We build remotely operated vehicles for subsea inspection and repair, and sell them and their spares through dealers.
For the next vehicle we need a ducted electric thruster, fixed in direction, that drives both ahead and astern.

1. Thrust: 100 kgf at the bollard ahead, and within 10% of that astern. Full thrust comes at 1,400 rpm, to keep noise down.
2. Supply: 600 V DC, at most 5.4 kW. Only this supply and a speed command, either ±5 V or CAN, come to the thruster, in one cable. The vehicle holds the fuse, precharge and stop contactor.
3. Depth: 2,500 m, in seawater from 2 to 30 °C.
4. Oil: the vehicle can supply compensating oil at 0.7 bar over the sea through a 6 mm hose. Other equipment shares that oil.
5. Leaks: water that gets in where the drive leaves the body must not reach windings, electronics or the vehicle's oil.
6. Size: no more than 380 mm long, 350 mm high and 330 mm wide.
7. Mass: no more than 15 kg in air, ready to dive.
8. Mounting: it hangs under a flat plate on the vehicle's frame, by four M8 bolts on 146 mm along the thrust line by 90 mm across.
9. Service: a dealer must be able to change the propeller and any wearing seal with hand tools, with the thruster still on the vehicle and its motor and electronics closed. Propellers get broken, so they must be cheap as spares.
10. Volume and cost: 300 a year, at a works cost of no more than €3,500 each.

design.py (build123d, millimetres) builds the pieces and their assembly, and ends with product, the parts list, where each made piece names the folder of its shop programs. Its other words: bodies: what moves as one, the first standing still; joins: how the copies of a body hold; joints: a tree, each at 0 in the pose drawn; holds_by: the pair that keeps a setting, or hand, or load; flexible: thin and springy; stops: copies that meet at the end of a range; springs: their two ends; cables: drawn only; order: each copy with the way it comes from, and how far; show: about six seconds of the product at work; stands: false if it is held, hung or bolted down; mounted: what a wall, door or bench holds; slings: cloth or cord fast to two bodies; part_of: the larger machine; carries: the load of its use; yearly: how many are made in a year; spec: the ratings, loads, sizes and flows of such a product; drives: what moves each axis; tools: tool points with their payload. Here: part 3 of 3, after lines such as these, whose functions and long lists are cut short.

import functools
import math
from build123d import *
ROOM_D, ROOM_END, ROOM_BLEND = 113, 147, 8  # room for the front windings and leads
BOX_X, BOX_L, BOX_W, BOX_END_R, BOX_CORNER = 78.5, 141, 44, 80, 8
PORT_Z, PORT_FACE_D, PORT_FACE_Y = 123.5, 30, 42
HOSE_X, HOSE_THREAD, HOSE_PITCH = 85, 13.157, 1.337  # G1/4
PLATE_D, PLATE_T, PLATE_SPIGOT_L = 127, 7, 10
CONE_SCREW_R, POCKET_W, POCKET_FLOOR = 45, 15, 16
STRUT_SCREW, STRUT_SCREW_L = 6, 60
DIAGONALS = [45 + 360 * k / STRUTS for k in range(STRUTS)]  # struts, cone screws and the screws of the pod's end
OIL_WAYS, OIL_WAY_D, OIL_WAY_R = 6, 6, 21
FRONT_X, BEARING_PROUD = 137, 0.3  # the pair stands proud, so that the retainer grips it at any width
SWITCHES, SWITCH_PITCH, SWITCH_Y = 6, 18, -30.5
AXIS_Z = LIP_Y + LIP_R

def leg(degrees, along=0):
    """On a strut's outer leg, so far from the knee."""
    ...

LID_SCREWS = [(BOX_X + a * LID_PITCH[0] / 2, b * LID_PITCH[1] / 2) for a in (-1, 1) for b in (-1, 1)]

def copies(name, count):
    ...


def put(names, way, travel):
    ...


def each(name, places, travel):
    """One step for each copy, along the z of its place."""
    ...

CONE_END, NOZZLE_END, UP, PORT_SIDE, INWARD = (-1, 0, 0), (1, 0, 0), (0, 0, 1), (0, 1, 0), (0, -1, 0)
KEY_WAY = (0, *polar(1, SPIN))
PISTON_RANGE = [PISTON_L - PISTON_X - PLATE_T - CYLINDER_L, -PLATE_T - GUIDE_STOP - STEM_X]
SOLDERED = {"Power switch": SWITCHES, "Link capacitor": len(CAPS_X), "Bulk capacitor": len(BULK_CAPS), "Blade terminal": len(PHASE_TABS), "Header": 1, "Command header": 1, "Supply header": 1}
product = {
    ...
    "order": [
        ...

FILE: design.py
        put(["Coupling seal ring-1", "Coupling seal lip-1"], CONE_END, 10), put("Fill coupling-1", CONE_END, 10),
        {"group": "compensator", "steps": [
            {"put": ["Cone-1"]}, put("Spring-1", NOZZLE_END, 50), put("Piston-1", NOZZLE_END, 45), put("Piston washer-1", CONE_END, 15), put("Piston screw-1", CONE_END, 20)]},
        put("Bladder-1", CONE_END, 10), put("@compensator", CONE_END, 50),
        put(copies("Cone washer", 4), CONE_END, 30), put(copies("Cone spring washer", 4), CONE_END, 30), put(copies("Cone screw", 4), CONE_END, 40),
        put(["Connector seal ring-1", "Connector seal lip-1"], PORT_SIDE, 10), put("Connector-1", PORT_SIDE, 20),
        put(["Hose seal ring-1", "Hose seal lip-1"], PORT_SIDE, 10), put("Hose fitting-1", PORT_SIDE, 15),
        put("Earth terminal-1", UP, 90), put("Earth lock washer-1", UP, 90), put("Earth screw-1", UP, 100),
        put(copies("Thermal pad", SWITCHES), UP, 25),
        {"group": "drive", "steps": [
            {"put": ["Drive board-1"]}, put("Leg spacer-1", INWARD, 10), put(copies("Power switch", SWITCHES), INWARD, 10),
            put([copy for name, count in SOLDERED.items() if name != "Power switch" for copy in copies(name, count)], PORT_SIDE, 10),
            put(copies("Board rest", 2), PORT_SIDE, 10), put(copies("Board screw", 2), INWARD, 10)]},
        put("@drive", UP, 85), put(copies("Rest screw", 2), UP, 100),
        put(copies("Switch bush", SWITCHES), UP, 25), put(copies("Switch washer", SWITCHES), UP, 20), put(copies("Switch screw", SWITCHES), UP, 30),
        *[{"put": names, "path": [[0, off, 0], [0, 0, 50]]} for names, off in ((["Plug-1", "Command plug-1"], 14), (["Supply plug-1"], 13), (copies("Receptacle", 3), 7))],
        put("Lid O-ring-1", UP, 10), put("Lid-1", UP, 10), put(copies("Lid screw", 4), UP, 30),
        *[{"put": [copy], "path": [[0, 0, -12], [math.copysign(30, x - BOX_X), 0, 0]]} for name in ("Lid washer", "Lid nut") for copy, (x, _) in zip(copies(name, 4), LID_SCREWS)],
        *[step for k, plug, way in ((1, "Relief valve-1", NOZZLE_END), (2, "Bleed screw-1", PORT_SIDE)) for step in (put([f"Bleed seal ring-{k}", f"Bleed seal lip-{k}"], way, 20), put(plug, way, 20))],
        {"group": "propeller", "steps": [{"put": ["Propeller insert-1"]}, put("Propeller core-1", NOZZLE_END, 60), put("Propeller-1", NOZZLE_END, 60)]},  # moulded on
        put("Propeller key-1", KEY_WAY, 10), put("@propeller", NOZZLE_END, 80), put("Propeller washer-1", NOZZLE_END, 25), put("Propeller nut-1", NOZZLE_END, 20),
        put("Nozzle-1", NOZZLE_END, 115),
        *[step for name, travel in (("sleeve", 20), ("lock washer", 10), ("screw", STRUT_SCREW_L + 5)) for step in each(f"Strut {name}", [leg(a) for a in DIAGONALS], travel)],
    ],
    "show": [
        {"move": {"propeller": 180}, "seconds": 0.8}, {"move": {"propeller": 1260}, "seconds": 2.2, "steady": True},
        {"move": {"compensator": PISTON_RANGE[0] + 1}, "seconds": 0.6}, {"move": {"propeller": 0, "compensator": 0}, "seconds": 2.6},
    ],
    "spec": {
        "grams": 13000, "volts": 600, "watts": 5400, "ip": 68,  # the mass is with oil
        "loads": [{"joint": "propeller", "newton_metres": 40}],
        "flows": [  # the two oil volumes: from the fill coupling to the rotor room, and from the outside compensator's hose to the stator room
            {"of": "oil", "bar": 0.6, "in": [-PLATE_T, 0, AXIS_Z + CONE_SCREW_R], "out": [FRONT_X - 12, 0, AXIS_Z - OIL_WAY_R], "bore": 2},
            {"of": "oil", "bar": 0.7, "in": [HOSE_X, PORT_FACE_Y + 20, AXIS_Z + PORT_Z], "out": [ROOM_END - 10, 0, AXIS_Z - CONE_SCREW_R], "bore": 3},
        ],
    },
}
